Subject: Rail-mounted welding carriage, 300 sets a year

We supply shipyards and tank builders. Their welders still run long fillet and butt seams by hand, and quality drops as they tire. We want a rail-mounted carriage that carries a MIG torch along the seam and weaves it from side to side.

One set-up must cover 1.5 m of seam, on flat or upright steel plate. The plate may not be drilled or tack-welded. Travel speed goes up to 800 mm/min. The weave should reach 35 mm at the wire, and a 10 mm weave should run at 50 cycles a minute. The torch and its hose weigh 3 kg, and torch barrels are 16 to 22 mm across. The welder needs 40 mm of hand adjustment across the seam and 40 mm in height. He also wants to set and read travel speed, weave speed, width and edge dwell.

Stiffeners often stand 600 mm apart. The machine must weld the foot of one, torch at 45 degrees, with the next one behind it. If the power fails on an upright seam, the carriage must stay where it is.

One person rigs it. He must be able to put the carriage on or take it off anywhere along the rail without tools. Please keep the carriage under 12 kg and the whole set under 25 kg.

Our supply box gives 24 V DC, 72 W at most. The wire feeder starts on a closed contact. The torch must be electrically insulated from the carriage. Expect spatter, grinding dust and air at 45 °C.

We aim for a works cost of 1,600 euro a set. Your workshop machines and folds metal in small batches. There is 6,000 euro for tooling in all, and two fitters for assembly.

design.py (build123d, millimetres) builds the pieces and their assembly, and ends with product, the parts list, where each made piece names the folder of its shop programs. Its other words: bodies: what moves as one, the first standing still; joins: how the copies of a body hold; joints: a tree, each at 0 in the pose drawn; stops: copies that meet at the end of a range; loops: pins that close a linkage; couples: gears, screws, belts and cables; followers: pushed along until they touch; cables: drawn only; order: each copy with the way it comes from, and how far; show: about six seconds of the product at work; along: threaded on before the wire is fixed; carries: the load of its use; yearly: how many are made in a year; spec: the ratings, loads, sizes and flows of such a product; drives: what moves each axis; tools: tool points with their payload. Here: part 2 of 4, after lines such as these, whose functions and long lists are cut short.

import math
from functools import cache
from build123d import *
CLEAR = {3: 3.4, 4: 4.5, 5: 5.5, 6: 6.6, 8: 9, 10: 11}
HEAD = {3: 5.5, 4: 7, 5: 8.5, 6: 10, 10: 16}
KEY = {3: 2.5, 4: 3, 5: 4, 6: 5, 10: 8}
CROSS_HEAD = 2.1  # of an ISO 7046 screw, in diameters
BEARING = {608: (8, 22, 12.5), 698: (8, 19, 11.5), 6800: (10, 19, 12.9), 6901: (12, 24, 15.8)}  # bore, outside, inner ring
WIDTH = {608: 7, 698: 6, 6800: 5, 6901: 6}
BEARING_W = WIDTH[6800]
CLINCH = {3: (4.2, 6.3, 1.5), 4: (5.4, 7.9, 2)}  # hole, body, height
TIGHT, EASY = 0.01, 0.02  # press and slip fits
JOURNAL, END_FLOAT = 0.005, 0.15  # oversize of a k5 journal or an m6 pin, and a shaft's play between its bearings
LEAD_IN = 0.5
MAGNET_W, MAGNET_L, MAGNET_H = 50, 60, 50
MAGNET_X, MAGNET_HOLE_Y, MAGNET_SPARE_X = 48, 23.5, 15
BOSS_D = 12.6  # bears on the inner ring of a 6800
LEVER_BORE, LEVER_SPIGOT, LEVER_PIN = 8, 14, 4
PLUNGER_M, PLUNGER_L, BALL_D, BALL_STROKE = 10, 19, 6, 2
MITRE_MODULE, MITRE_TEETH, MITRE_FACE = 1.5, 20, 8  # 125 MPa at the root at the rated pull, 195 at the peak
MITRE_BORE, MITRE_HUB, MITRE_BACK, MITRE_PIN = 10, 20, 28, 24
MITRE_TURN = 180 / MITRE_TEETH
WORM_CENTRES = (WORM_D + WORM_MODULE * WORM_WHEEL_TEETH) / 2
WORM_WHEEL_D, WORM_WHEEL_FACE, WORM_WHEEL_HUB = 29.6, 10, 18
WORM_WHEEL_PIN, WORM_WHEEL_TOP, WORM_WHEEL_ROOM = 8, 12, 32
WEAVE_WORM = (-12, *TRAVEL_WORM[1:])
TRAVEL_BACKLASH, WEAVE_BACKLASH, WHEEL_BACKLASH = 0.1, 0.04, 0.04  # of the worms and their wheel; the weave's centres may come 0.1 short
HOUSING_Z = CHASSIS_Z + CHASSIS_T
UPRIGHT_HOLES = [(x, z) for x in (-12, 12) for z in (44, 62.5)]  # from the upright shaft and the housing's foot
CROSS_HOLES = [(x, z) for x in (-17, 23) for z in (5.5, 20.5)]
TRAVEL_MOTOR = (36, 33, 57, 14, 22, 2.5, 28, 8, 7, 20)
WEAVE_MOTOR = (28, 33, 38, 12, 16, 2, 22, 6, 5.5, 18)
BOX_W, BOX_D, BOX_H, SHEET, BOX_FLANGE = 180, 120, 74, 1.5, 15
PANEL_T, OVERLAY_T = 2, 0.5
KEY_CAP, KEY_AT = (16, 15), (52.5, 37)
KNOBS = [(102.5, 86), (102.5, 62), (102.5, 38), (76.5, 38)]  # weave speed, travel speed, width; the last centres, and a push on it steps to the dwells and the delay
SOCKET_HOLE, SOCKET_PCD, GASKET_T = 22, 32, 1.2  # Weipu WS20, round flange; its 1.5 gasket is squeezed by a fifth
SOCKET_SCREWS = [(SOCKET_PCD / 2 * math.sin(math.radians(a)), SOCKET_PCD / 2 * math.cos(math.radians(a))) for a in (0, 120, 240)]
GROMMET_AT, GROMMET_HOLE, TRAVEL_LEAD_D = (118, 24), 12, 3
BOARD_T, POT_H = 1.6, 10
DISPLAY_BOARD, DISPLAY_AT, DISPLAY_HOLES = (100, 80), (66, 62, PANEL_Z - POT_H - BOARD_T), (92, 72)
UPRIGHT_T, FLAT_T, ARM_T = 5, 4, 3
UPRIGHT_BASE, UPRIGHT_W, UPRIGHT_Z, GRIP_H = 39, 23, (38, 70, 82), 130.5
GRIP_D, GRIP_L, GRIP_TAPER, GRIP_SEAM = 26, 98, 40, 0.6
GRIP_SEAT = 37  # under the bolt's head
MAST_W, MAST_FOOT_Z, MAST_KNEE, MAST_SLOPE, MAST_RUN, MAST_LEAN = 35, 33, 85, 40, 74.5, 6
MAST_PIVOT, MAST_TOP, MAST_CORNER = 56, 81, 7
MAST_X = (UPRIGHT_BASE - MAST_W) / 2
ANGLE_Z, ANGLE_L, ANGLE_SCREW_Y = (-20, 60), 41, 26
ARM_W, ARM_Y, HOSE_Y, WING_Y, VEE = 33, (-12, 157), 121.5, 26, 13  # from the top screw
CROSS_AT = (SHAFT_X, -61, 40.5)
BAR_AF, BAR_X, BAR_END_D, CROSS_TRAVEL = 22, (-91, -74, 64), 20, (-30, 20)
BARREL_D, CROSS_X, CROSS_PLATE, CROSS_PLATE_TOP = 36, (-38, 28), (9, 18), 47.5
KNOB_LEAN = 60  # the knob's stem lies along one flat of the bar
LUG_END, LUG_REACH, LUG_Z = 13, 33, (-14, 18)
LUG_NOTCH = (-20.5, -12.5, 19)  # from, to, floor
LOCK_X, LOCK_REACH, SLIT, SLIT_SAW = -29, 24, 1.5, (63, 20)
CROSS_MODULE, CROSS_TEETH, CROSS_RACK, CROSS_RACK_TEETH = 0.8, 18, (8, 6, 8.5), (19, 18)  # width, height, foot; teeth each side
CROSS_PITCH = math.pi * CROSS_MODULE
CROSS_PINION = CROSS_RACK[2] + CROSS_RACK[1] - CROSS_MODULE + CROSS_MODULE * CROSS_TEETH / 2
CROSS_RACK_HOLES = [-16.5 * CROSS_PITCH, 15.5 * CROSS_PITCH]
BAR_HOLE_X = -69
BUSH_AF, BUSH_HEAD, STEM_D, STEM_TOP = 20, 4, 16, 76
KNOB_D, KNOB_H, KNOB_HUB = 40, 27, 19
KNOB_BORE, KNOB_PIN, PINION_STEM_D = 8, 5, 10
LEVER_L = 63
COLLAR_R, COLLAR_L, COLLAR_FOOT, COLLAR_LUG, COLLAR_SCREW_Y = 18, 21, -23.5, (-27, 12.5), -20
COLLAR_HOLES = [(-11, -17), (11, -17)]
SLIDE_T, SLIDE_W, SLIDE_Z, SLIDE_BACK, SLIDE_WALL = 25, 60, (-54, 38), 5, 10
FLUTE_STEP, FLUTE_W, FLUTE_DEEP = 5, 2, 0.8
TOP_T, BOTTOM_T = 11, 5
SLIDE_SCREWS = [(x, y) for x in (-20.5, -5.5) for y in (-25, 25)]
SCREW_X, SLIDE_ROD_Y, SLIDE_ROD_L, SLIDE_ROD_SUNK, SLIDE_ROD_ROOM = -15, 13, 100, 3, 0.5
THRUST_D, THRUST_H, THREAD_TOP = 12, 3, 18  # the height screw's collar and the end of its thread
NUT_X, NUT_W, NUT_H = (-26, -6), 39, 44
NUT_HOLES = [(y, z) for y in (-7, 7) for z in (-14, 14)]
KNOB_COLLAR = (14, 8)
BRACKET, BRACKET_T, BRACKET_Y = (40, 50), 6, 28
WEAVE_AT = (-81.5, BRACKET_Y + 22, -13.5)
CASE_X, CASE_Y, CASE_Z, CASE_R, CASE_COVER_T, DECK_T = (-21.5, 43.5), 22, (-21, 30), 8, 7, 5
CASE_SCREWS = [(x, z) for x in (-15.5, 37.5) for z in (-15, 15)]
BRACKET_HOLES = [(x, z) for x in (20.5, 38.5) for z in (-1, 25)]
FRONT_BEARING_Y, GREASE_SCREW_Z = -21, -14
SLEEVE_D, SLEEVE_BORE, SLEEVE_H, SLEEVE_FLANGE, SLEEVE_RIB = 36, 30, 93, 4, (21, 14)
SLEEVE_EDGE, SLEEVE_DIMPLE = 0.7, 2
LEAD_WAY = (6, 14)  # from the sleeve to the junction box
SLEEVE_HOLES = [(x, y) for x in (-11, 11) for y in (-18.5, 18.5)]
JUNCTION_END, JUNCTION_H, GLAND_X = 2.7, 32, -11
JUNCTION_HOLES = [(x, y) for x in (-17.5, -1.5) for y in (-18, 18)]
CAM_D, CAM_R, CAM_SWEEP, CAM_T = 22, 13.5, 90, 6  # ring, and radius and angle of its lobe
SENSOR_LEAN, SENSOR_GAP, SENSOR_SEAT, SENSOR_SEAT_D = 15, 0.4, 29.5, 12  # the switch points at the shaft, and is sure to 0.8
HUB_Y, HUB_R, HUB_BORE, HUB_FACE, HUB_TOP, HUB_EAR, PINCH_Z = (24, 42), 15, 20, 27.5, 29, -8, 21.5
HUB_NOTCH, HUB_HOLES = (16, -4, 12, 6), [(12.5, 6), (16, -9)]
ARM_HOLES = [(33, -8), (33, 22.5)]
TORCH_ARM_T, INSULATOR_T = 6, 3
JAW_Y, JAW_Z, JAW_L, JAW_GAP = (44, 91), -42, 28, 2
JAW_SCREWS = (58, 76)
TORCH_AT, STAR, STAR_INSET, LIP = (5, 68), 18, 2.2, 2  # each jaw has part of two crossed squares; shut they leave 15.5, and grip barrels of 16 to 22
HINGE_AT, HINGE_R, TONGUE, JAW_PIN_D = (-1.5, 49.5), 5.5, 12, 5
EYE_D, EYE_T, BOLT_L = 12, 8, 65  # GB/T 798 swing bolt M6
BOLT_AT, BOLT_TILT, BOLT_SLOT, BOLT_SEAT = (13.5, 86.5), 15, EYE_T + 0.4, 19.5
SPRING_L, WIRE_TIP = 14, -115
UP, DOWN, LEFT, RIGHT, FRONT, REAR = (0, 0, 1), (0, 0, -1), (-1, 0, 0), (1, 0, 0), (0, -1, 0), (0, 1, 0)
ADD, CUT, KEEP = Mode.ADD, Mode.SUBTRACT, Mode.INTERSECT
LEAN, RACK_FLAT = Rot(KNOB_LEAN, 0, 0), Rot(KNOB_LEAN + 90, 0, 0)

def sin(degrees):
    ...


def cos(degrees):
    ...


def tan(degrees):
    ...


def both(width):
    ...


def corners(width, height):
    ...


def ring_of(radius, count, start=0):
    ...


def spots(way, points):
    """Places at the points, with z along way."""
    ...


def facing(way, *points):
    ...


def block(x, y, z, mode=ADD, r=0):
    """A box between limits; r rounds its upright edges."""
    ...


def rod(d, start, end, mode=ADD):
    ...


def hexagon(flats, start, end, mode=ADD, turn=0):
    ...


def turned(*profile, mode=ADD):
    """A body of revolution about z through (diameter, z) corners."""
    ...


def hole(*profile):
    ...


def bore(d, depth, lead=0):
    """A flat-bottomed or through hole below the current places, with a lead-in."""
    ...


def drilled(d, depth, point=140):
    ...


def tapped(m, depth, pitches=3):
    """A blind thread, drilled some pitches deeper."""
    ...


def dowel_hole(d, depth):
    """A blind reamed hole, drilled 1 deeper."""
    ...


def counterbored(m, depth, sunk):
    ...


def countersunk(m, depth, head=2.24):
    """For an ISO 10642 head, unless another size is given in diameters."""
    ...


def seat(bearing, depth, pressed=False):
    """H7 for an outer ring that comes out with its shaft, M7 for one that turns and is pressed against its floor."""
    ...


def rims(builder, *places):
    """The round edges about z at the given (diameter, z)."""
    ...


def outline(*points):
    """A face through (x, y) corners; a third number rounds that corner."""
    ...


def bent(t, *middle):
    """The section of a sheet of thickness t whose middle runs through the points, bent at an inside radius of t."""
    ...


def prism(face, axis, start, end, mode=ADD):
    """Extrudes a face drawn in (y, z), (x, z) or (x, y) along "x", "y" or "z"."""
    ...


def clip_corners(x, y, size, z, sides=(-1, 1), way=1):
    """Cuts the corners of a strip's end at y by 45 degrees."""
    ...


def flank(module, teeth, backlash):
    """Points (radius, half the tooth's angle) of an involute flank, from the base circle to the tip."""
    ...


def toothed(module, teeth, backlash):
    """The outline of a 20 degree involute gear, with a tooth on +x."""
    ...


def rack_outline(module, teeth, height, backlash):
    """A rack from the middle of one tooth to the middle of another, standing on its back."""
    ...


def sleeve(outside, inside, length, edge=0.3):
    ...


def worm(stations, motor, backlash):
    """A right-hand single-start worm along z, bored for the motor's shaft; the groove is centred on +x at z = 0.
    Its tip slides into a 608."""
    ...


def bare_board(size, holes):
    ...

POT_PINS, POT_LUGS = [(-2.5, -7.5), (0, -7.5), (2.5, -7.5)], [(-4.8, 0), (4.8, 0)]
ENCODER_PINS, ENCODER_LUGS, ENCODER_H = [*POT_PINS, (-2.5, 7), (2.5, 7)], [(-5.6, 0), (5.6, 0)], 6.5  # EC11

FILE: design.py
def make_display_board():
    with BuildPart() as board:
        bare_board(DISPLAY_BOARD, DISPLAY_HOLES)
        for dials, d, places in ((KNOBS[:3], 1, POT_PINS), (KNOBS[:3], 1.8, POT_LUGS), (KNOBS[3:], 1, ENCODER_PINS), (KNOBS[3:], 2.6, ENCODER_LUGS)):
            with Locations(*[(x - DISPLAY_AT[0], y - DISPLAY_AT[1]) for x, y in dials]), Locations(*places):
                rod(d, 0, BOARD_T, CUT)
        with Locations((KEY_AT[0] - DISPLAY_AT[0], KEY_AT[1] - DISPLAY_AT[1])), GridLocations(0, 9, 1, 2):
            rod(2, 0, BOARD_T, CUT)  # the key's locating pegs
    return board.part


# Handle and cable mast


def make_upright():
    """Drawn flat, with y up from the gear housing's foot."""
    foot, shoulder, neck = UPRIGHT_Z
    side = [(UPRIGHT_BASE / 2, foot, 2), (UPRIGHT_BASE / 2, shoulder, 3), (UPRIGHT_W / 2, neck, 10), (UPRIGHT_W / 2, GRIP_H)]
    with BuildPart() as upright:
        prism(outline(*side, *[(-x, *rest) for x, *rest in reversed(side)]), "z", 0, UPRIGHT_T)
        with Locations((0, GRIP_H)):
            rod(UPRIGHT_W, 0, UPRIGHT_T)
            rod(10.5, 0, UPRIGHT_T, CUT)
        with Locations(*UPRIGHT_HOLES):
            rod(CLEAR[5], 0, UPRIGHT_T, CUT)
    return upright.part


def make_grip():
    with BuildPart() as grip:
        turned((0, 0), (UPRIGHT_W, 0), (GRIP_D, GRIP_TAPER), (GRIP_D, GRIP_L), (0, GRIP_L))
        fillet(rims(grip, (GRIP_D, GRIP_L)), 2)
        with Locations((0, 0, GRIP_TAPER)):
            turned((GRIP_D - GRIP_SEAM, 0), (GRIP_D + 1, 0), (GRIP_D + 1, GRIP_SEAM), (GRIP_D - GRIP_SEAM, GRIP_SEAM), mode=CUT)
        with facing(UP, (0, 0, GRIP_L)):
            hole((17, 0), (17, GRIP_SEAT - GRIP_L), (10.5, GRIP_SEAT - GRIP_L), (10.5, -GRIP_L))
    return grip.part


MAST_ELBOW = (-FLAT_T / 2 - MAST_RUN * sin(MAST_SLOPE), MAST_KNEE + MAST_RUN * cos(MAST_SLOPE))
MAST_HEAD = Pos(MAST_X, *MAST_ELBOW) * Rot(-MAST_LEAN, 0, 0) * Pos(0, FLAT_T / 2, MAST_PIVOT)  # the pivot screw, between foot and angle


def make_mast_foot():
    """y = 0 is the gear housing's front, z = 0 its foot."""
    top = (MAST_ELBOW[0] + MAST_TOP * sin(MAST_LEAN), MAST_ELBOW[1] + MAST_TOP * cos(MAST_LEAN))
    left, wing = MAST_X - MAST_W / 2, UPRIGHT_Z[1]
    with BuildPart() as foot:
        prism(bent(FLAT_T, (-FLAT_T / 2, MAST_FOOT_Z), (-FLAT_T / 2, MAST_KNEE), MAST_ELBOW, top), "x", left, left + MAST_W)
        prism(outline((left, MAST_FOOT_Z), (left, wing + 7), (-UPRIGHT_BASE / 2, wing), (-UPRIGHT_BASE / 2, MAST_FOOT_Z)), "y", -FLAT_T, 0)
        with facing(REAR, *[(x, 0, z) for x, z in UPRIGHT_HOLES]):
            bore(CLEAR[5], FLAT_T)
        with Locations(MAST_HEAD * Rot(90, 0, 0)):
            rod(10.5, 0, FLAT_T, CUT)
            clip_corners(both(MAST_W), MAST_TOP - MAST_PIVOT, MAST_CORNER, (0, FLAT_T))
    return foot.part


def make_mast_angle():
    low, high = ANGLE_Z
    with BuildPart() as angle:
        prism(bent(FLAT_T, (FLAT_T / 2, low), (FLAT_T / 2, high - FLAT_T / 2), (ANGLE_L, high - FLAT_T / 2)), "x", *both(MAST_W))
        clip_corners(both(MAST_W), ANGLE_L, MAST_CORNER, (high - FLAT_T, high))
        with Locations(*spots(FRONT, [(0, 0, 0)]), *spots(UP, [(0, ANGLE_SCREW_Y, high)])):
            bore(10.5, FLAT_T)
    return angle.part


def vee_strip(start, end, middle, rise):
    """A strip with a vee for the torch hose, and clipped corners."""
    mid = ARM_T / 2
    prism(bent(ARM_T, (start, mid), (middle - VEE, mid), (middle, mid + rise), (middle + VEE, mid), (end, mid)), "x", *both(ARM_W))
    clip_corners(both(ARM_W), start, MAST_CORNER, (0, ARM_T), way=-1)
    clip_corners(both(ARM_W), end, MAST_CORNER, (0, ARM_T))


def make_mast_arm():
    with BuildPart() as arm:
        vee_strip(*ARM_Y, HOSE_Y, -VEE)
        rod(10.5, 0, ARM_T, CUT)
        with Locations(*[(0, HOSE_Y + y) for y in both(2 * WING_Y)]):
            rod(CLEAR[6], 0, ARM_T, CUT)
    return arm.part


def make_hose_clip():
    """Swings aside about its front screw; the slot hooks under the rear one."""
    with BuildPart() as clip:
        vee_strip(*both(2 * WING_Y + 26), 0, VEE)
        with Locations((0, -WING_Y)):
            rod(7, 0, ARM_T, CUT)
        with BuildSketch():
            SlotArc(Edge.make_circle(2 * WING_Y, Plane((0, -WING_Y, 0)), 90, 115), 7)
        extrude(amount=ARM_T, mode=CUT)
    return clip.part


# Cross slide


def barrel_section(with_lug):
    (inner, back), (low, high) = CROSS_PLATE, LUG_Z
    with BuildSketch() as section:
        Circle(BARREL_D / 2)
        add(outline((inner, 0), (back, 0), (back, CROSS_PLATE_TOP), (inner, CROSS_PLATE_TOP, 1)))
        if with_lug:
            add(Rot(0, 0, KNOB_LEAN) * outline((0, low), (0, high), (-LUG_REACH, high, 1), (-LUG_REACH, low, 1)))
        on_barrel = [v for v in section.vertices() if abs(math.hypot(v.X, v.Y) - BARREL_D / 2) < 1e-3]
        fillet([v for v in on_barrel if abs(v.X - inner) < 1e-3 or (with_lug and abs(v.Y * cos(KNOB_LEAN) - v.X * sin(KNOB_LEAN) - low) < 1e-3)], 5.2)
    return section.face()


def bar_way():
    """The broached hexagon, with the way for the rack."""
    width, height, foot = CROSS_RACK
    with BuildSketch() as way:
        RegularPolygon(BAR_AF / 2 + 0.05, 6, major_radius=False, rotation=90)
        add(Rot(0, 0, KNOB_LEAN) * outline((0, -width / 2 - 0.2), (0, width / 2 + 0.2), (-foot - height - 0.5, width / 2 + 0.2), (-foot - height - 0.5, -width / 2 - 0.2)))
    return way.face()


def make_cross_housing():
    (left, right), (low, high), (saw, saw_end) = CROSS_X, LUG_Z, SLIT_SAW
    with BuildPart() as housing:
        prism(barrel_section(True), "x", left, LUG_END)
        prism(barrel_section(False), "x", LUG_END, right)
        prism(bar_way(), "x", left, right, CUT)
        with facing(FRONT, *[(x, CROSS_PLATE[0], z + HOUSING_Z - CROSS_AT[2]) for x, z in CROSS_HOLES]):
            bore(CLEAR[4], CROSS_PLATE[1] - CROSS_PLATE[0])
        with facing(REAR, (0, CROSS_PLATE[1], 0)):  # travel stop
            bore(4, CROSS_PLATE[1])
        with Locations(LEAN * Pos(0, -CROSS_PINION, high)):  # M18 x 1 for the bush, the pinion's room and its foot bearing
            hole((18, 0), (18, -11), (17, -11), (17, -high - 4.2), (0.1, -high - 4.2))
            dowel_hole(6, high + 10.5)
        with Locations(LEAN * Pos(LOCK_X, -LOCK_REACH, high)):
            hole((CLEAR[6], 0), (CLEAR[6], -high), (6, -high), (6, low - high))
        with Locations(LEAN):  # a notch and two saw cuts free the jaw that the lever pinches
            block(LUG_NOTCH[:2], (-LUG_REACH, -LUG_NOTCH[2]), LUG_Z, CUT)
            block((left, LUG_NOTCH[0] + SLIT / 2), (-LUG_REACH, 0), both(SLIT), CUT)
        with Locations(LEAN * Pos(LUG_NOTCH[0], -saw_end, (saw - SLIT) / 2) * Rot(0, 90, 0)):
            rod(saw, 0, SLIT, CUT)
    return housing.part


CROSS_RACK_X = (-CROSS_RACK_TEETH[0] * CROSS_PITCH, CROSS_RACK_TEETH[1] * CROSS_PITCH)
STOP_SLOT = (-CROSS_TRAVEL[1] - 2, 2 - CROSS_TRAVEL[0])


def make_cross_bar():
    end, shoulder, right = BAR_X
    width, _, foot = CROSS_RACK
    with BuildPart() as bar:
        with Locations(Rot(0, 90, 0)):
            hexagon(BAR_AF, shoulder, right)
            turned((0, end), (BAR_END_D - 1, end), (BAR_END_D, end + 0.5), (BAR_END_D, shoulder), (0, shoulder))
        with facing(LEFT, (end, 0, 0)):
            tapped(4, 9.5)
        with Locations(RACK_FLAT):
            block((CROSS_RACK_X[0] - 3.5, CROSS_RACK_X[1] + 3.5), both(width + 0.1), (foot, BAR_AF / 2), CUT, r=3.2)
            with facing(UP, *[(x, 0, foot) for x in CROSS_RACK_HOLES]):
                tapped(3, 7.5)
        with Locations(Rot(-90, 0, 0)):  # the stop screw runs in this slot
            block(STOP_SLOT, both(5.4), (BAR_AF / 2 - 3.5, BAR_AF / 2), CUT, r=2.6)
        with Locations(Rot(KNOB_LEAN - 30, 0, 0) * Pos(BAR_HOLE_X, 0, BAR_AF / 2)):
            drilled(4.2, 4, 118)
    return bar.part


def make_cross_rack():
    """Along x, on its back; x = 0 is the tooth that meets the pinion at zero travel."""
    width, height, _ = CROSS_RACK
    with BuildPart() as rack:
        with Locations((CROSS_RACK_X[0], 0, 0)):
            prism(rack_outline(CROSS_MODULE, sum(CROSS_RACK_TEETH), height, 0.06), "y", *both(width))
        with facing(UP, *[(x, 0, height) for x in CROSS_RACK_HOLES]):
            counterbored(3, height, 3.5)
    return rack.part


STEM_FOOT = LUG_Z[1] + BUSH_HEAD + 0.2
STEM_PIN = STEM_FOOT + 6


def make_cross_pinion():
    with BuildPart() as pinion:
        prism(toothed(CROSS_MODULE, CROSS_TEETH, 0.06), "z", -4, 4)
        rod(5.96, -10, -4)
        rod(PINION_STEM_D - 0.04, 4, STEM_FOOT + 11)
        chamfer(rims(pinion, (5.96, -10), (PINION_STEM_D - 0.04, STEM_FOOT + 11)), 0.4)
        with facing(RIGHT, (PINION_STEM_D / 2, 0, STEM_PIN)):
            bore(3, PINION_STEM_D)
    return pinion.part


def make_pinion_bush():
    """z = 0 is the seat of its hexagon; the thread is M18 x 1."""
    nose = 4.2 - LUG_Z[1]
    with BuildPart() as bush:
        hexagon(BUSH_AF, 0, BUSH_HEAD)
        turned((0, nose), (14, nose), (14, -9), (16.5, -9), (18, -8.25), (18, -2), (16.5, -2), (16.5, 0), (0, 0))
        rod(PINION_STEM_D, nose, BUSH_HEAD, CUT)
        chamfer(rims(bush, (PINION_STEM_D, nose)), 0.4)
    return bush.part


def make_knob_stem():
    length = STEM_TOP - STEM_FOOT
    with BuildPart() as stem:
        rod(STEM_D, 0, length)
        rod(KNOB_BORE - EASY, length, length + 13)
        chamfer(rims(stem, (STEM_D, 0), (STEM_D, length), (KNOB_BORE - EASY, length + 13)), 0.4)
        with facing(DOWN, (0, 0, 0)):
            dowel_hole(PINION_STEM_D, 12)
        with facing(RIGHT, (STEM_D / 2, 0, STEM_PIN - STEM_FOOT), (STEM_D / 2, 0, length + KNOB_PIN)):
            bore(3, STEM_D)
    return stem.part


BAR_WASHER_T = 3.5


def make_bar_washer():
    """Keeps the collar on the bar while its pinch screw is loose."""
    with BuildPart() as washer:
        rod(24, 0, BAR_WASHER_T)
        chamfer(rims(washer, (24, 0), (24, BAR_WASHER_T)), 0.3)
        with facing(UP, (0, 0, BAR_WASHER_T)):
            countersunk(4, BAR_WASHER_T)
    return washer.part


# Swivel and height slide


def make_collar():
    front, top = COLLAR_LUG
    with BuildPart() as collar:
        with BuildSketch(Plane.YZ) as section:
            Circle(COLLAR_R)
            add(outline((COLLAR_R, 0), (COLLAR_R, COLLAR_FOOT, 1), (front, COLLAR_FOOT, 1), (front, top, 1), (0, top)))
            fillet([v for v in section.vertices() if abs(v.Y - top) < 1e-3 and abs(math.hypot(v.X, v.Y) - COLLAR_R) < 1e-3], 3.2)
        extrude(amount=COLLAR_L)
        with facing(RIGHT, (COLLAR_L, 0, 0)):
            bore(BAR_END_D + 0.04, COLLAR_L, LEAD_IN)
        with facing(LEFT, (0, 0, 0)):
            bore(25, COLLAR_L - BAR_X[1] + BAR_X[0] + 0.1)
        with facing(LEFT, *[(0, y, z) for y, z in COLLAR_HOLES]):
            tapped(5, 12)
        with facing(UP, (COLLAR_L / 2, COLLAR_SCREW_Y, top)):
            hole((CLEAR[6], 0), (CLEAR[6], -top), (6, -top), (6, COLLAR_FOOT - top))
        block((0, COLLAR_L), (front, 0), both(SLIT), CUT)
    return collar.part


def slide_section():
    with BuildSketch() as section:
        add(outline((0, -SLIDE_W / 2, 1), (0, SLIDE_W / 2, 1), (-SLIDE_T, SLIDE_W / 2, 1), (-SLIDE_T, SLIDE_W / 2 - SLIDE_WALL), (-SLIDE_BACK, SLIDE_W / 2 - SLIDE_WALL, 0.5),
                    (-SLIDE_BACK, SLIDE_WALL - SLIDE_W / 2, 0.5), (-SLIDE_T, SLIDE_WALL - SLIDE_W / 2), (-SLIDE_T, -SLIDE_W / 2, 1)))
        with GridLocations(0, FLUTE_STEP, 1, 10):
            Rectangle(2 * FLUTE_DEEP, FLUTE_W, mode=CUT)
        with Locations((-SLIDE_T / 2, 0)), GridLocations(FLUTE_STEP, SLIDE_W, 3, 2):
            Rectangle(FLUTE_W, 2 * FLUTE_DEEP, mode=CUT)
    return section.face()


def make_slide_body():
    with BuildPart() as body:
        prism(slide_section(), "z", *SLIDE_Z)
        for way, z in zip((DOWN, UP), SLIDE_Z):
            with facing(way, *[(x, y, z) for x, y in SLIDE_SCREWS]):
                tapped(3, 9)
        with facing(LEFT, *[(-SLIDE_BACK, y, z) for y, z in COLLAR_HOLES]):
            countersunk(5, SLIDE_BACK)
    return body.part


def end_plate(t, journal, rod_depth):
    """z = 0 lies on the slide's body."""
    block((-SLIDE_T, 0), both(SLIDE_W), (0, t), r=1)
    with facing(DOWN, (SCREW_X, 0, 0)):
        bore(journal + EASY, t)
    with facing(DOWN, *[(SCREW_X, y, 0) for y in both(2 * SLIDE_ROD_Y)]):
        bore(6 + EASY, rod_depth, 0.3)


def make_top_plate():
    with BuildPart() as plate:
        end_plate(TOP_T, KNOB_BORE, SLIDE_ROD_L - SLIDE_ROD_SUNK - SLIDE_Z[1] + SLIDE_Z[0] + SLIDE_ROD_ROOM)
        with facing(DOWN, (SCREW_X, 0, 0)):
            bore(THRUST_D + 0.5, THRUST_H + 0.3)
        with facing(UP, *[(x, y, TOP_T) for x, y in SLIDE_SCREWS]):
            counterbored(3, TOP_T, 3)
    return plate.part


def make_bottom_plate():
    with BuildPart() as plate:
        end_plate(BOTTOM_T, 6, SLIDE_ROD_SUNK)
        with facing(UP, *[(x, y, BOTTOM_T) for x, y in SLIDE_SCREWS]):
            bore(CLEAR[3], BOTTOM_T)
    return plate.part


def make_slide_nut():
    with BuildPart() as nut:
        block(NUT_X, both(NUT_W), both(NUT_H), r=1)
        with facing(UP, (SCREW_X, 0, NUT_H / 2)):
            hole((9, 0), (9, 20 - NUT_H), (8, 20 - NUT_H), (8, -NUT_H))  # M8 in the lower 20
        with facing(UP, *[(SCREW_X, y, NUT_H / 2) for y in both(2 * SLIDE_ROD_Y)]):
            bore(6.03, NUT_H, 0.3)
        with facing(LEFT, *[(NUT_X[0], y, z) for y, z in NUT_HOLES]):
            tapped(4, 7)
    return nut.part


THREAD_FOOT, HEIGHT_KNOB_Z = SLIDE_Z[0] + 0.3, SLIDE_Z[1] + TOP_T + KNOB_COLLAR[1]


def make_height_screw():
    """Hangs on its knob's collar; its own collar takes the upward thrust."""
    low, high, top = THREAD_FOOT, SLIDE_Z[1], HEIGHT_KNOB_Z + 13
    with BuildPart() as screw:
        rod(6 - EASY, low - 4.5, low)
        rod(8, low, high)
        rod(THRUST_D, high, high + THRUST_H)
        rod(KNOB_BORE - EASY, high + THRUST_H, top)
        chamfer(rims(screw, (6 - EASY, low - 4.5), (8, low), (KNOB_BORE - EASY, top)), 0.5)
        with facing(RIGHT, (KNOB_BORE / 2, 0, HEIGHT_KNOB_Z + KNOB_PIN)):
            bore(3, KNOB_BORE)
    return screw.part


def make_knob_collar():
    return sleeve(KNOB_COLLAR[0], KNOB_BORE + 0.1, KNOB_COLLAR[1])


def make_bracket():
    """The angle's corner is at the origin: one leg lies on the slide's nut, the other on the oscillator."""
    along_x, along_y = BRACKET
    with BuildPart() as bracket:
        block((-along_x, 0), (-BRACKET_T, 0), both(NUT_H))
        block((-BRACKET_T, 0), (-along_y, 0), both(NUT_H))
        with facing(RIGHT, *[(0, y - BRACKET_Y, z) for y, z in NUT_HOLES]):
            bore(CLEAR[4], BRACKET_T)
        with facing(REAR, *[(WEAVE_AT[0] - NUT_X[0] + x, 0, WEAVE_AT[2] + z) for x, z in BRACKET_HOLES]):
            bore(CLEAR[4], BRACKET_T)
    return bracket.part


# Oscillator

CASE_SPLIT = CASE_Y - CASE_COVER_T
SENSOR_LINE = Pos(0, WORM_WHEEL_PIN, 0) * Rot(0, -SENSOR_LEAN, 0)


def case_outline():
    (left, right), (bottom, top) = CASE_X, CASE_Z
    return outline((left, bottom, CASE_R), (right, bottom, CASE_R), (right, top), (left, top))


def deck_threads(side):
    with facing(UP, *[(WORM_CENTRES + x, y, CASE_Z[1]) for x, y in SLEEVE_HOLES if side * y > 0]):
        tapped(4, 8)
    with facing(UP, *[(x, y, CASE_Z[1]) for x, y in JUNCTION_HOLES if side * y > 0]):
        tapped(3, 9)


def make_weave_case():
    top, (far, near, _) = CASE_Z[1], WEAVE_WORM
    with BuildPart() as case:
        prism(case_outline(), "y", -CASE_Y, CASE_SPLIT)
        with facing(REAR, (0, CASE_SPLIT, 0)):
            bore(WORM_WHEEL_ROOM, CASE_SPLIT - FRONT_BEARING_Y - BEARING_W - 1, LEAD_IN)
            bore(17.5, CASE_SPLIT + CASE_Y)
        with facing(REAR, (0, FRONT_BEARING_Y + BEARING_W + 1, 0)):
            seat(6800, BEARING_W + 1)
        with facing(UP, (WORM_CENTRES, 0, top)):  # the worm's bore and its two seats
            seat(6901, top - near + END_FLOAT)
            seat(608, top - far + WIDTH[608])
            bore(17, top - far + WIDTH[608] + 0.5)
        with Locations(SENSOR_LINE):  # M5 x 0.5 for the home switch, and the seat of its nut
            rod(5, CAM_R, SENSOR_SEAT, CUT)
            rod(SENSOR_SEAT_D, SENSOR_SEAT, SENSOR_SEAT + 5, CUT)
        with facing(FRONT, (0, -CASE_Y, GREASE_SCREW_Z)):
            bore(3, CASE_Y)
        with facing(REAR, *[(x, CASE_SPLIT, z) for x, z in CASE_SCREWS]):
            tapped(3, 10)
        with facing(FRONT, *[(x, -CASE_Y, z) for x, z in BRACKET_HOLES]):  # drilled short of the worm's upper seat
            tapped(4, 7, pitches=2)
        deck_threads(-1)
    return case.part


def make_weave_cover():
    with BuildPart() as cover:
        prism(case_outline(), "y", CASE_SPLIT, CASE_Y)
        with facing(FRONT, (0, WORM_WHEEL_TOP, 0)):
            rod(WORM_WHEEL_ROOM - EASY, WORM_WHEEL_TOP - CASE_SPLIT, 0)
            seat(6800, BEARING_W + END_FLOAT)
            bore(14, CASE_Y - WORM_WHEEL_TOP)
        with facing(REAR, *[(x, CASE_Y, z) for x, z in CASE_SCREWS]):
            countersunk(3, CASE_COVER_T)
        deck_threads(1)
    return cover.part


def make_deck():
    boss, boss_h, circle = WEAVE_MOTOR[4:7]
    with BuildPart() as deck:
        block(CASE_X, both(2 * CASE_Y), (0, DECK_T), r=1)
        with facing(UP, (WORM_CENTRES, 0, DECK_T)):
            bore(boss + 0.05, boss_h + 0.2, 0.3)
            bore(13.5, DECK_T)
        with facing(DOWN, *[(WORM_CENTRES + x, y, 0) for x, y in ring_of(circle / 2, 4, 45)]):
            countersunk(3, DECK_T)
        for d, places in ((CLEAR[4], [(WORM_CENTRES + x, y) for x, y in SLEEVE_HOLES]), (CLEAR[3], JUNCTION_HOLES), (14, [(-(CASE_Z[1] + DECK_T / 2) * tan(SENSOR_LEAN), WORM_WHEEL_PIN)])):
            with Locations(*places):
                rod(d, 0, DECK_T, CUT)
    return deck.part


def make_motor_sleeve():
    """The rib hides the duct for the motor's lead."""
    reach, width = SLEEVE_RIB
    with BuildPart() as sleeve_:
        with BuildSketch() as section:
            Circle(SLEEVE_D / 2)
            add(outline((0, -width / 2), (0, width / 2), (-reach, width / 2, 3), (-reach, -width / 2, 3)))
            fillet([v for v in section.vertices() if v.X < 0 and abs(math.hypot(v.X, v.Y) - SLEEVE_D / 2) < 1e-3], 1.3)
        extrude(amount=SLEEVE_H)
        chamfer(sleeve_.edges().group_by(Axis.Z)[-1], SLEEVE_EDGE)
        turned((0, SLEEVE_H), (SLEEVE_DIMPLE, SLEEVE_H), (0, SLEEVE_H - SLEEVE_DIMPLE / 2), mode=CUT)
        block((-SLEEVE_D / 2, CASE_X[1] - WORM_CENTRES), both(2 * CASE_Y), (0, SLEEVE_FLANGE), r=1)
        rod(SLEEVE_BORE, 0, SLEEVE_H - 2, CUT)
        with Locations((7 - reach, 0)):
            rod(10, 0, SLEEVE_H - 2, CUT)
        block((-reach, 7 - reach), both(LEAD_WAY[0]), (0, LEAD_WAY[1]), CUT)
        with Locations(*SLEEVE_HOLES):
            rod(CLEAR[4], 0, SLEEVE_FLANGE, CUT)
    return sleeve_.part


def make_junction_box():
    """It closes round the sleeve's rib; a way out of it leads into the rib's duct."""
    rib, width = WORM_CENTRES - SLEEVE_RIB[0], SLEEVE_RIB[1]
    with BuildPart() as box:
        block((CASE_X[0], JUNCTION_END), both(2 * CASE_Y), (0, JUNCTION_H), r=2)
        block((CASE_X[0] + 2, rib - 2), both(28), (0, JUNCTION_H - 5), CUT, r=5.2)
        block((rib - 0.1, JUNCTION_END + 10), both(width + 0.2), (0, JUNCTION_H), CUT, r=3.1)
        block((rib - 3, rib), both(LEAD_WAY[0]), (0, LEAD_WAY[1]), CUT)
        with facing(UP, (GLAND_X, 0, JUNCTION_H)):
            bore(12, 5)  # M12 x 1.5
        with facing(UP, *[(x, y, JUNCTION_H) for x, y in JUNCTION_HOLES]):
            counterbored(3, JUNCTION_H, 3)
    return box.part


def make_weave_worm():
    return worm(WEAVE_WORM, WEAVE_MOTOR, WEAVE_BACKLASH)


WEAVE_SHAFT_END = HUB_Y[1] - 3.5


def make_weave_shaft():
    """Along z, with z = 0 in the middle of the worm wheel."""
    with BuildPart() as shaft:
        rod(10 + JOURNAL, FRONT_BEARING_Y - 0.5, WEAVE_SHAFT_END)
        rod(BOSS_D, FRONT_BEARING_Y + BEARING_W, -WORM_WHEEL_FACE / 2)
        chamfer(rims(shaft, (10, FRONT_BEARING_Y - 0.5), (10, WEAVE_SHAFT_END)), LEAD_IN)
        with facing(UP, (0, 0, WEAVE_SHAFT_END)):
            tapped(4, 9.5)
        with facing(RIGHT, (5, 0, WORM_WHEEL_PIN)):
            bore(3, 10)
    return shaft.part


def make_home_cam():
    """The worm wheel's pin holds it on the hub. The lobe's edge lies under the switch at mid swing, so the switch also tells on which side the torch stands."""
    with BuildPart() as cam:
        with BuildSketch() as section:
            Circle(CAM_D / 2)
            arc = Edge.make_circle(CAM_R, Plane.XY, -CAM_SWEEP / 2, CAM_SWEEP / 2).rotate(Axis.Z, -90)
            add(Face(Wire([arc, Edge.make_line(arc @ 1, (0, 0)), Edge.make_line((0, 0), arc @ 0)])))
            fillet([v for v in section.vertices() if v.Y < -1 and math.hypot(v.X, v.Y) < CAM_R - 1], 1.7)
            Circle((WORM_WHEEL_HUB + 2 * EASY) / 2, mode=CUT)
        extrude(amount=CAM_T)
        with facing(RIGHT, (CAM_D / 2, 0, CAM_T / 2)):
            bore(3, CAM_D)
    return cam.part

# Torch clamp


def make_hub_bush():
    """Split; it insulates the hub from the weave shaft."""
    start, (seat_z, end) = WORM_WHEEL_TOP + BEARING_W, HUB_Y
    with BuildPart() as bush:
        rod(BOSS_D, start, seat_z)
        rod(24, CASE_Y + 0.5, seat_z)
        rod(HUB_BORE - EASY, seat_z, end)
        chamfer(rims(bush, (HUB_BORE - EASY, end)), 0.4)
        with facing(DOWN, (0, 0, start)):
            bore(10 + EASY, WEAVE_SHAFT_END + 0.3 - start)
        with facing(UP, (0, 0, end)):
            countersunk(4, 4)
        block((0, 12), both(1), (start, end), CUT)
    return bush.part


def make_hub():
    (front, rear), (notch_x, notch_low, notch_high, notch_deep) = HUB_Y, HUB_NOTCH
    with BuildPart() as hub:
        with BuildSketch(Plane.XZ.offset(-rear)) as section:
            Circle(HUB_R)
            add(outline((0, -HUB_R), (HUB_FACE, -HUB_R), (HUB_FACE, HUB_TOP), (HUB_EAR, HUB_TOP, 1), (HUB_EAR, 0), (0, 0)))
            fillet([v for v in section.vertices() if abs(v.X - HUB_EAR) < 1e-3 and abs(math.hypot(v.X, v.Y) - HUB_R) < 1e-3], 3.2)
        extrude(amount=rear - front)
        with facing(FRONT, (0, front, 0)):
            bore(HUB_BORE + EASY, rear - front, LEAD_IN)
        prism(outline((notch_x, notch_low, 2.6), (HUB_FACE, notch_low), (HUB_FACE, notch_high), (notch_x, notch_high, 2.6)), "y", rear - notch_deep, rear, CUT)
        with facing(REAR, *[(x, rear, z) for x, z in HUB_HOLES]):
            drilled(4.2, 4)
        with facing(LEFT, (HUB_EAR, (front + rear) / 2, PINCH_Z)):
            bore(CLEAR[6], -HUB_EAR)
            tapped(6, 18)
        with facing(RIGHT, *[(HUB_FACE, y, z) for y, z in ARM_HOLES]):
            tapped(5, 8.5)
        block(both(SLIT), HUB_Y, (0, HUB_TOP), CUT)
    return hub.part


def make_torch_arm():
    """Drawn flat, with x along the weave shaft."""
    (front, rear), (near, far), low, high = HUB_Y, JAW_Y, JAW_Z - JAW_L / 2, JAW_Z + JAW_L / 2
    with BuildPart() as arm:
        prism(outline((front, HUB_TOP + 5, 7), (rear, HUB_TOP + 5, 7), (rear, high, 18), (far + 2, high, 5), (far + 2, low, 5), (near + 3, low, 10), (front, -HUB_R - 3, 20)), "z", 0, TORCH_ARM_T)
        for d, places in ((CLEAR[5], ARM_HOLES), (8.5, [(y, JAW_Z) for y in JAW_SCREWS])):
            with Locations(*places):
                rod(d, 0, TORCH_ARM_T, CUT)
    return arm.part


def make_insulator():
    with BuildPart() as plate:
        block(JAW_Y, both(JAW_L), (0, INSULATOR_T), r=1)
        with Locations(*[(y, 0) for y in JAW_SCREWS]):
            rod(CLEAR[5], 0, INSULATOR_T, CUT)
    return plate.part


SCREW_BUSH_T = 3


def make_screw_bush():
    with BuildPart() as bush:
        rod(12, 0, SCREW_BUSH_T)
        rod(8, 0.5 - TORCH_ARM_T, 0)
        chamfer(rims(bush, (8, 0.5 - TORCH_ARM_T)), 0.3)
        rod(5.3, -TORCH_ARM_T, SCREW_BUSH_T, CUT)
    return bush.part


def half_star(side):
    """The seat in the jaw on this side of the torch, with its lips bevelled so that a large barrel reaches it."""
    (x, y), lip = TORCH_AT, STAR / 2 + LIP
    with Locations(*[Pos(x - side * STAR_INSET, y) * Rot(0, 0, turn) for turn in (0, 45)]):
        block(both(STAR), both(STAR), both(JAW_L), CUT)
    with Locations((x + side * JAW_GAP / 2, y)):
        prism(outline((0, -lip), (side * LIP, -STAR / 2), (side * LIP, STAR / 2), (0, lip), (-side * LIP, lip + LIP), (-side * LIP, -lip - LIP)), "z", *both(JAW_L), CUT)


JAW_FACE, JAW_BACK, JAW_STOP = TORCH_AT[0] + JAW_GAP / 2, HUB_FACE - INSULATOR_T, 83
BOLT_SLOT_Y = BOLT_AT[1] - EYE_D / 2 - 0.5
TAIL_SLOT_Y = BOLT_SLOT_Y - 1
STAR_FLOOR, STAR_POINT = STAR / 2 - STAR_INSET, STAR / 2 / cos(45) - STAR_INSET  # from the torch's axis


def make_fixed_jaw():
    (near, far), (x, y) = JAW_Y, HINGE_AT
    with BuildPart() as jaw:
        prism(outline((JAW_BACK, near), (JAW_BACK, far), (JAW_FACE + 5, far, 2), (JAW_FACE, JAW_STOP), (JAW_FACE, near)), "z", *both(JAW_L))
        half_star(1)
        prism(outline((JAW_FACE, y - HINGE_R), (JAW_FACE, y + HINGE_R), (x, y + HINGE_R), (x, y - HINGE_R)), "z", *both(TONGUE))
        with Locations(HINGE_AT):
            rod(2 * HINGE_R, *both(TONGUE))
            rod(JAW_PIN_D + 0.1, *both(TONGUE), CUT)
        prism(outline((0, -BOLT_SLOT / 2), (BOLT_AT[0] + 8, -BOLT_SLOT / 2, 3.2), (BOLT_AT[0] + 8, BOLT_SLOT / 2, 3.2), (0, BOLT_SLOT / 2)), "y", BOLT_SLOT_Y, far, CUT)
        with Locations(BOLT_AT):
            rod(JAW_PIN_D, *both(JAW_L), CUT)
        with facing(RIGHT, *[(JAW_BACK, y, 0) for y in JAW_SCREWS]):
            tapped(5, 8.3)
    return jaw.part


def along_bolt(out, across):
    """A point of the jaws' section, from the swing bolt's pin."""
    return BOLT_AT[0] - out * cos(BOLT_TILT) + across * sin(BOLT_TILT), BOLT_AT[1] + out * sin(BOLT_TILT) + across * cos(BOLT_TILT)


def make_moving_jaw():
    (x, y), face, back = HINGE_AT, JAW_FACE - JAW_GAP, along_bolt(BOLT_SEAT, -24)
    with BuildPart() as jaw:
        prism(outline((face, y), (face, y + 2), (x, y + 10), (x, TORCH_AT[1]), (JAW_FACE, TORCH_AT[1]), (JAW_FACE, JAW_STOP),
                      (*along_bolt(BOLT_SEAT - 6, 8), 1), (*along_bolt(BOLT_SEAT, 8), 1), (*back, 8), (back[0], y + 11, 8), (x - HINGE_R * cos(20), y - HINGE_R * sin(20))), "z", *both(JAW_L))
        with Locations(HINGE_AT):
            rod(2 * HINGE_R, *both(JAW_L))
            rod(JAW_PIN_D, *both(JAW_L), CUT)
        half_star(-1)
        block((TORCH_AT[0] - STAR_FLOOR, face), (y + HINGE_R, TORCH_AT[1]), both(JAW_L), CUT)  # as the jaw opens, the barrel moves toward the knuckle
        block((back[0], JAW_FACE), (y - HINGE_R, y + HINGE_R + 0.5), both(TONGUE + 0.2), CUT)
        prism(outline((TAIL_SLOT_Y, -3.3, 3.2), (110, -3.3), (110, 3.3), (TAIL_SLOT_Y, 3.3, 3.2)), "x", back[0], JAW_FACE, CUT)
    return jaw.part


CLAMP_SPRING = (12, 1.6)  # outside, wire


def make_clamp_spring():
    outside, wire = CLAMP_SPRING
    return sleeve(outside, outside - 2 * wire, SPRING_L, 0)


# Standard parts


def shank(m, length):
    turned((0, 0), (m, 0), (m, 0.12 * m - length), (0.76 * m, -length), (0, -length))


@cache
def make_cap_screw(m, length):
    with BuildPart() as screw:
        shank(m, length)
        turned((0, 0), (HEAD[m], 0), (HEAD[m], 0.9 * m), (HEAD[m] - 0.2 * m, m), (0, m))
        hexagon(KEY[m], 0.4 * m, m, CUT)
    return screw.part


@cache
def make_sunk_screw(m, length):
    with BuildPart() as screw:
        shank(m, length)
        turned((0, 0), (2.24 * m, 0), (m, -0.62 * m), (0, -0.62 * m))
        hexagon(KEY[m] - 0.5, -0.4 * m, 0, CUT)
    return screw.part


@cache
def make_pan_screw(m, length):
    head, height = {3: (5.6, 2.4), 4: (8, 3.1)}[m]
    with BuildPart() as screw:
        shank(m, length)
        rod(head, 0, height)
        fillet(rims(screw, (head, height)), 0.55 * height)
        with Locations(Rot(0, 0, 0), Rot(0, 0, 90)):
            block(both(0.55 * head), both(0.8), (0.4 * height, height), CUT)
    return screw.part


@cache
def make_cross_sunk_screw(m, length):
    with BuildPart() as screw:
        shank(m, length)
        turned((0, 0), (CROSS_HEAD * m, 0), (m, (1 - CROSS_HEAD) * m / 2), (0, (1 - CROSS_HEAD) * m / 2))
        with Locations(Rot(0, 0, 0), Rot(0, 0, 90)):
            prism(outline((-0.55 * m, 0), (0.55 * m, 0), (0.2 * m, -0.55 * m), (-0.2 * m, -0.55 * m)), "y", -0.4, 0.4, CUT)
    return screw.part


@cache
def make_button_screw(m, length):
    with BuildPart() as screw:
        shank(m, length)
        with BuildSketch(Plane.XZ):
            with BuildLine():
                Polyline((0.38 * m, 0.55 * m), (0, 0.55 * m), (0, 0), (0.95 * m, 0), (0.95 * m, 0.08 * m))
                RadiusArc((0.38 * m, 0.55 * m), (0.95 * m, 0.08 * m), 1.1 * m)
            make_face()
        revolve(axis=Axis.Z)
        hexagon(KEY[m] - 0.5, 0.2 * m, m, CUT)
    return screw.part


@cache
def make_set_screw(m, length):
    with BuildPart() as screw:
        shank(m, length)
        hexagon(m / 2, -m / 2, 0, CUT)
    return screw.part


def nut_body(m, flats, height):
    hexagon(flats, 0, height)
    turned((0, 0), (flats, 0), (1.2 * flats, 0.06 * flats), (1.2 * flats, height - 0.06 * flats), (flats, height), (0, height), mode=KEEP)


@cache
def make_nut(m, flats, height):
    with BuildPart() as nut:
        nut_body(m, flats, height)
        rod(m, 0, height, CUT)
    return nut.part


def make_lock_nut():
    with BuildPart() as nut:
        nut_body(8, 13, 6.8)
        turned((0, 6.8), (12.2, 6.8), (10.4, 9.2), (0, 9.2))
        rod(8, 0, 9.2, CUT)
    return nut.part


def make_dome_nut():
    with BuildPart() as nut:
        nut_body(10, 16, 8)
        rod(15.2, 8, 20)
        fillet(rims(nut, (15.2, 20)), 7.4)
        rod(10, 0, 12, CUT)
    return nut.part


@cache
def make_washer(inside, outside, t):
    return sleeve(outside, inside, t, 0)


@cache
def make_dowel(d, length):
    with BuildPart() as pin:
        rod(d, 0, length)
        chamfer(pin.edges().filter_by(GeomType.CIRCLE), d / 10)
    return pin.part


@cache
def make_spring_pin(d, length):
    """Along x, about its middle, nearly closed by its hole; the slot lies in the line of the load."""
    with BuildPart() as pin:
        with Locations(Rot(0, 90, 0)):
            turned((0.6 * d, -length / 2), (0.85 * d, -length / 2), (d + TIGHT, 0.5 - length / 2), (d + TIGHT, length / 2 - 0.5), (0.85 * d, length / 2), (0.6 * d, length / 2))
        block(both(length), (0, d), both(0.12 * d), CUT)
    return pin.part


@cache
def make_clinch_nut(m):
    spigot, body, height = CLINCH[m]
    with BuildPart() as nut:
        turned((m, -0.9), (spigot, -0.9), (spigot, 0), (body, 0), (body, height), (m, height))
    return nut.part


@cache
def make_standoff(length):
    return sleeve(CLINCH[3][0], 3, length, 0)


@cache
def make_inner_ring(bearing):
    (inside, _, ring), width = BEARING[bearing], WIDTH[bearing]
    with BuildPart() as inner:
        turned((inside + 0.4, 0), (ring, 0), (ring, width), (inside + 0.4, width), (inside, width - 0.2), (inside, 0.2))
    return inner.part


@cache
def make_outer_ring(bearing):
    """With its two shields."""
    _, outside, ring = BEARING[bearing]
    side = [(ring + 0.04, 0.3), (outside - 3, 0.3), (outside - 3, 0), (outside - 0.4, 0), (outside, 0.2)]
    with BuildPart() as outer:
        turned(*side, *[(d, WIDTH[bearing] - z) for d, z in reversed(side)])
    return outer.part


# Bought units

MAGNET_FACE = MAGNET_L / 2 - 3


def make_magnet():
    with BuildPart() as magnet:
        block(both(MAGNET_W), (-MAGNET_L / 2, MAGNET_FACE), (0, MAGNET_H))
        chamfer(magnet.edges().filter_by(Axis.Y), 1)
        prism(outline((-13, 0), (13, 0), (8, 3), (-8, 3)), "y", *both(MAGNET_L), CUT)
        with facing(UP, *[(0, y, MAGNET_H) for y in both(2 * MAGNET_HOLE_Y)], *[(x, -MAGNET_HOLE_Y, MAGNET_H) for x in both(2 * MAGNET_SPARE_X)]):
            bore(4, 10)
    return magnet.part


def make_rail_eye():
    """An eye bolt M8; it seats at z = 0."""
    with BuildPart() as eye:
        shank(8, 13)
        turned((0, 0), (20, 0), (20, 4), (12, 8), (0, 8))
        with Locations(Pos(0, 0, 19) * Rot(90, 0, 0)):
            Torus(14, 4)
    return eye.part


def make_magnet_plate():
    """z = 0 lies on the magnet's switch end."""
    with BuildPart() as plate:
        block(both(MAGNET_W - 4), both(MAGNET_H - 4), (0, 2), r=1.5)
    return plate.part


def make_magnet_bezel():
    with BuildPart() as bezel:
        block(both(MAGNET_W - 1), both(MAGNET_H - 1), (0, 3), r=3)
        with Locations(*corners(MAGNET_W - 10, MAGNET_H - 10)):
            turned((0, 2), (5.6, 2), (5.6, 3), (3.5, 4), (0, 4))
        block(both(MAGNET_W - 4), both(MAGNET_H - 4), (0, 2), CUT, r=1.5)
        prism(outline(*[(x * cos(a) - y * sin(a), x * sin(a) + y * cos(a)) for a in (0, 90, 180, 270) for x, y in ((23, -17.5), (23, 17.5), (17.5, 17.5))]), "z", 2, 4, CUT)
    return bezel.part


def make_magnet_knob():
    with BuildPart() as knob:
        turned((0, 2), (30, 2), (30, 4), (27, 5.5), (0, 5.5))
        with Locations(Rot(0, 0, 30)):
            prism(outline((-16, 3), (16, 3), (14, 14, 3), (-14, 14, 3)), "y", -4, 4)
    return knob.part


def gear_motor(sizes):
    """Its face is at z = 0, and the shaft points up."""
    d, gearbox, can, encoder, boss, boss_h, circle, shaft = sizes[:8]
    end = -gearbox - can - encoder
    with BuildPart() as motor:
        rod(d, -gearbox, 0)
        rod(d - 0.4, end + encoder, -gearbox)
        rod(0.9 * d, end, end + encoder)
        rod(boss, 0, boss_h)
        chamfer(rims(motor, (d, 0), (d - 0.4, end + encoder), (0.9 * d, end), (boss, boss_h)), 0.4)
        block((-0.3 * d, 5 - 0.3 * d), both(15), (end - 2, end))  # six-way socket
        rod(shaft + 0.2, -7, boss_h, CUT)
        with PolarLocations(circle / 2, 4, 45):
            bore(3, 7)
    return motor.part


def motor_shaft(sizes):
    d, flat, length = sizes[7:]
    with BuildPart() as shaft:
        rod(d, -7, length)
        chamfer(rims(shaft, (d, length)), 0.4)
        block((flat - d / 2, d), both(d), (length / 4, length), CUT)
    return shaft.part


def make_travel_motor():
    return gear_motor(TRAVEL_MOTOR)


def make_travel_motor_shaft():
    return motor_shaft(TRAVEL_MOTOR)


def make_weave_motor():
    return gear_motor(WEAVE_MOTOR)


def make_weave_motor_shaft():
    return motor_shaft(WEAVE_MOTOR)


def make_mitre_gear():
    """The pitch cone's apex is at the origin, and a tooth lies on +x."""
    pitch, module = MITRE_MODULE * MITRE_TEETH / 2, MITRE_MODULE
    cone, step, inside = pitch / cos(45), module * cos(45), MITRE_BORE + EASY
    toe = 1 - MITRE_FACE / cone
    with BuildPart() as gear:
        turned((inside, toe * (pitch + 1.6 * step)), (2 * toe * (pitch - 1.6 * step), toe * (pitch + 1.6 * step)), (2 * toe * (pitch + step), toe * (pitch - step)),
               (2 * (pitch + step), pitch - step), (2 * (pitch - 2 * step), pitch + 2 * step), (MITRE_HUB, pitch + 2 * step), (MITRE_HUB, MITRE_BACK), (inside, MITRE_BACK))
        teeth = 2 * cone / module  # of the spur gear on the back cone
        side = [(r * cos(180 / teeth - a) - cone, r * sin(180 / teeth - a)) for r, a in flank(module, teeth, 0.12)]
        side = [(-1.25 * module, side[0][1]), *side[1:], (1.2 * module, side[-1][1] + 0.1)]
        heel = Plane((pitch, 0, pitch), x_dir=(1, 0, -1), z_dir=(1, 0, 1))
        gap = [heel.from_local_coords(p) for p in (*side, *[(x, -y) for x, y in reversed(side)])]
        with PolarLocations(0, MITRE_TEETH, MITRE_TURN):
            add(Solid.make_loft([Wire.make_polygon([p * f for p in gap]) for f in (toe - 0.05, 1.05)], ruled=True), mode=CUT)
        with facing(RIGHT, (MITRE_HUB / 2, 0, MITRE_PIN)):
            bore(3, MITRE_HUB)
    return gear.part


def lever():
    """An adjustable clamping lever; it seats at z = 0, and its handle points to +x."""
    with BuildPart() as handle:
        for x, z, width, height in ((0, 19, 12, 10), (22, 23.5, 11.5, 8.5), (49, 29, 10.2, 7), (51, 29.9, 10.1, 8), (LEVER_L, 32.5, 9.5, 7.5)):
            with BuildSketch(Plane.YZ.offset(x)), Locations((0, z)):
                RectangleRounded(width, height, 1.5)
        loft(ruled=True)
        turned((0, 0), (13, 0), (13, 8), (17.5, 8), (16.5, 24), (13.5, 26), (0, 26))
        turned((8, 26), (10, 26), (10, 24), (8, 24), mode=CUT)
        hexagon(3, 23, 26, CUT)
    return handle.part


def make_lock_lever():
    with BuildPart() as handle:
        add(lever())
        shank(6, 30)
    return handle.part


def make_clamp_lever():
    """It turns freely on its spigot until the holes line up, and is pinned through its neck."""
    with BuildPart() as handle:
        add(lever())
        rod(LEVER_BORE, 0, LEVER_SPIGOT + 1, CUT)
        with facing(RIGHT, (LEVER_BORE, 0, LEVER_PIN)):
            bore(3, 2 * LEVER_BORE)
    return handle.part


def make_plunger():
    """Its nose is at z = 0, with the slot by which it is screwed in."""
    with BuildPart() as body:
        shank(PLUNGER_M, PLUNGER_L)
        hole((BALL_D - 0.1, 0), (BALL_D - 0.1, -0.3), (BALL_D + 0.1, -0.3), (BALL_D + 0.1, -12))
        block(both(PLUNGER_M), both(1.6), (-1, 0), CUT)
    return body.part


def make_plunger_ball():
    with BuildPart() as ball:
        Sphere(BALL_D / 2)
    return ball.part


def star_grip(d, lobes, height, hub):
    with BuildSketch(Plane.XY.offset(height - 13)) as star:
        Circle(d / 2)
        with PolarLocations(0.6 * d, lobes):
            Circle(0.19 * d, mode=CUT)
        fillet(star.vertices(), 2.5)
    extrude(star.sketch, amount=13)
    turned((0, 0), (d + 1, 0), (d + 1, height - 4.5), (d - 4, height - 2.2), (d / 2, height - 0.5), (0, height), mode=KEEP)
    turned((0, 0), (hub - 1, 0), (hub + 1, height - 13), (0, height - 13))


def make_star_knob():
    with BuildPart() as knob:
        star_grip(KNOB_D, 7, KNOB_H, KNOB_HUB)
        rod(KNOB_BORE + EASY, 0, 15, CUT)
        with facing(RIGHT, (KNOB_HUB, 0, KNOB_PIN)):
            bore(3, 2 * KNOB_HUB)
    return knob.part


CLAMP_KNOB_H = 22


def make_clamp_knob():
    with BuildPart() as knob:
        star_grip(36, 6, CLAMP_KNOB_H, KNOB_HUB)
        rod(6, 0, CLAMP_KNOB_H, CUT)
    return knob.part


def make_swing_bolt():
    """Its eye turns about z, and the shank points to -x."""
    with BuildPart() as bolt:
        rod(EYE_D, *both(EYE_T))
        with Locations(Rot(0, 90, 0)):
            shank(6, BOLT_L)
        rod(JAW_PIN_D + 0.1, *both(EYE_T), CUT)
    return bolt.part


def make_wing_screw():
    with BuildPart() as screw:
        shank(6, 25)
        turned((0, 0), (12, 0), (9, 7), (0, 7))
        for side in (-1, 1):
            prism(outline((3 * side, 1), (6 * side, 1), (14 * side, 12, 2.5), (9 * side, 16, 2.5), (3 * side, 6)), "y", -1.3, 1.3)
    return screw.part


def make_gland():
    with BuildPart() as gland:
        hexagon(15, 0, 3.5)
        rod(12, -8, 5.5)
        with Locations((0, 0, 5.5)):
            add(make_nut(12, 15, 10.5))
        rod(14.8, 5.5, 22)
        fillet(rims(gland, (14.8, 22)), 3.5)
        rod(7, -8, 22, CUT)
    return gland.part


def make_grommet():
    """z = 0 is the wall's outside; its skin is pierced for the travel lead, whose contacts then go into their plug."""
    with BuildPart() as grommet:
        for z in (0, -SHEET - 2):
            rod(GROMMET_HOLE + 4, z, z + 2)
        fillet(grommet.edges().filter_by(GeomType.CIRCLE), 0.8)
        rod(GROMMET_HOLE, -SHEET, 0)
        rod(GROMMET_HOLE - 4, -SHEET - 2, 1.2, CUT)
        rod(TRAVEL_LEAD_D, 0, 2, CUT)
    return grommet.part


SENSOR_L = 30


def make_home_switch():
    with BuildPart() as switch:
        turned((0, 0), (4.4, 0), (5, 0.3), (5, SENSOR_L - 4), (4, SENSOR_L - 4), (4, SENSOR_L), (0, SENSOR_L))
    return switch.part


def make_toggle():
    """z = 0 is the panel's back; the lever swings along x."""
    with BuildPart() as switch:
        block(both(27), both(15), (-18, 0), r=1)
        rod(12, 0, 10)
        rod(8.2, 2, 10, CUT)
        with GridLocations(9.5, 0, 3, 1):
            block(both(0.8), both(4.8), (-25, -18))
    return switch.part


def make_toggle_lever():
    """Its ball is at the origin."""
    with BuildPart() as handle:
        Sphere(4)
        turned((0, 0), (3.4, 0), (3.4, 9), (4.6, 17), (4, 18.3), (2, 19), (0, 19))
    return handle.part


def make_toggle_boot():
    with BuildPart() as boot:
        turned((12, 0), (15.5, 0), (15, 4), (12.5, 6.5), (8, 9), (7, 9), (8.2, 4.5), (12, 4.5))
    return boot.part


def make_pot():
    """z = 0 is the board's top."""
    with BuildPart() as pot:
        block(both(9.5), (-5.6, 5), (0, POT_H), r=0.8)
        block(both(8.5), (-7.8, -3), (4.2, 5.8))
        with Locations(*POT_PINS):
            block(both(0.8), both(0.4), (-3.5, 5))
        with Locations(*POT_LUGS):
            block(both(0.6), both(1.5), (-3.5, POT_H))
        rod(7, POT_H, POT_H + 5)
        rod(6.12, POT_H - 2, POT_H + 5, CUT)
    return pot.part


def make_pot_shaft():
    with BuildPart() as shaft:
        rod(6, POT_H - 1.8, POT_H + 15)
        block(both(6), (1.5, 3), (POT_H + 8, POT_H + 15), CUT)
    return shaft.part


def make_encoder():
    """z = 0 is the board's top."""
    with BuildPart() as encoder:
        block(both(12), both(13.2), (0, ENCODER_H), r=0.8)
        block(both(5.8), (-7.7, 7.2), (1.3, 1.7))
        with Locations(*ENCODER_PINS):
            block(both(0.8), both(0.4), (-3.5, 1.7))
        with Locations(*ENCODER_LUGS):
            block(both(0.6), both(2.1), (-3, 2))
        rod(7, ENCODER_H, ENCODER_H + 7)
        rod(5.1, ENCODER_H - 3, ENCODER_H + 7, CUT)
    return encoder.part


def make_encoder_shaft():
    with BuildPart() as shaft:
        rod(5, ENCODER_H - 2.4, ENCODER_H + 8)
        rod(6, ENCODER_H + 7.6, ENCODER_H + 20)
        block(both(6), (1.5, 3), (ENCODER_H + 10, ENCODER_H + 20), CUT)
    return shaft.part


def make_dial_knob():
    """Knurled, and pushed onto the D shaft."""
    with BuildPart() as knob:
        rod(15, 0, 16)
        chamfer(rims(knob, (15, 16)), 1)
        with PolarLocations(7.6, 24):
            rod(1, 2, 13, CUT)
        turned((13.8, 12.6), (16, 12.6), (16, 13.4), (13.8, 13.4), mode=CUT)
        rod(6, 0, 11.3, CUT)
        block(both(6), (1.5, 3.2), (3, 11.3))
        block(both(0.6), (3.5, 7.5), (15.6, 16), CUT)
    return knob.part


def make_key_switch():
    with BuildPart() as switch:
        block(both(12), both(12), (0, 3.5), r=0.5)
        rod(6.5, 3.5, 7.3)
    return switch.part


def make_key_cap():
    with BuildPart() as cap:
        block(both(KEY_CAP[0]), both(KEY_CAP[1]), (5, POT_H + PANEL_T + OVERLAY_T + 0.8), r=2)
        fillet(cap.edges().group_by(Axis.Z)[-1], 0.7)
        rod(6.5, 5, 7.3, CUT)
    return cap.part


PLUG_H = 9.8


@cache
def make_board_plug(ways):
    """A JST XH header with its keyed plug."""
    length = 2.5 * ways + 2.4
    with BuildPart() as plug:
        block(both(length), both(5.75), (0, 7))
        block(both(length - 0.8), both(4.1), (7, PLUG_H))
        with GridLocations(2.5, 0, ways, 1):
            block(both(1.8), both(2), (PLUG_H - 0.5, PLUG_H), CUT)
    return plug.part


FLANGE_TOP, SOCKET_TOP, SOCKET_BACK = GASKET_T + 2.5, 15, -12
RETAINER = (-6, -4)  # the collars that keep contacts in their insert, and the insert in its shell


def make_socket_shell():
    """z = 0 is the box's wall."""
    with BuildPart() as shell:
        turned((19, SOCKET_BACK), (21.5, SOCKET_BACK), (21.5, GASKET_T), (40, GASKET_T), (40, FLANGE_TOP - 0.5), (39, FLANGE_TOP), (24, FLANGE_TOP),
               (24, SOCKET_TOP - 0.5), (23, SOCKET_TOP), (21, SOCKET_TOP), (21, 6), (19, 6))
        block(both(2.5), (-11, -9.5), (6, SOCKET_TOP))  # key
        rod(20, *RETAINER, CUT)
        with facing(UP, *[(x, y, FLANGE_TOP) for x, y in SOCKET_SCREWS]):
            countersunk(3, FLANGE_TOP)
    return shell.part


def insert(d, start, end, pins, pin_d):
    with BuildPart() as body:
        rod(d, start, end)
        rod(d + 1, *RETAINER)
        with Locations(*pins):
            rod(pin_d, start, end, CUT)
            rod(pin_d + 1, *RETAINER, CUT)
    return body.part


def contacts(start, end, pins, pin_d):
    with BuildPart() as pin:
        with Locations(*pins):
            turned((0, start), (pin_d, start), (pin_d, end - 0.6), (pin_d - 1.2, end), (0, end))
            rod(pin_d + 1, *RETAINER)
    return pin.part


SUPPLY_PINS, WEAVE_PINS, TRIGGER_PINS = ring_of(5.5, 3, 30), [*ring_of(6, 6), (0, 0)], ring_of(3.8, 2)


def make_supply_insert():
    return insert(19, SOCKET_BACK, 6, SUPPLY_PINS, 2.5)


def make_supply_pins():
    return contacts(SOCKET_BACK - 5, 13, SUPPLY_PINS, 2.5)
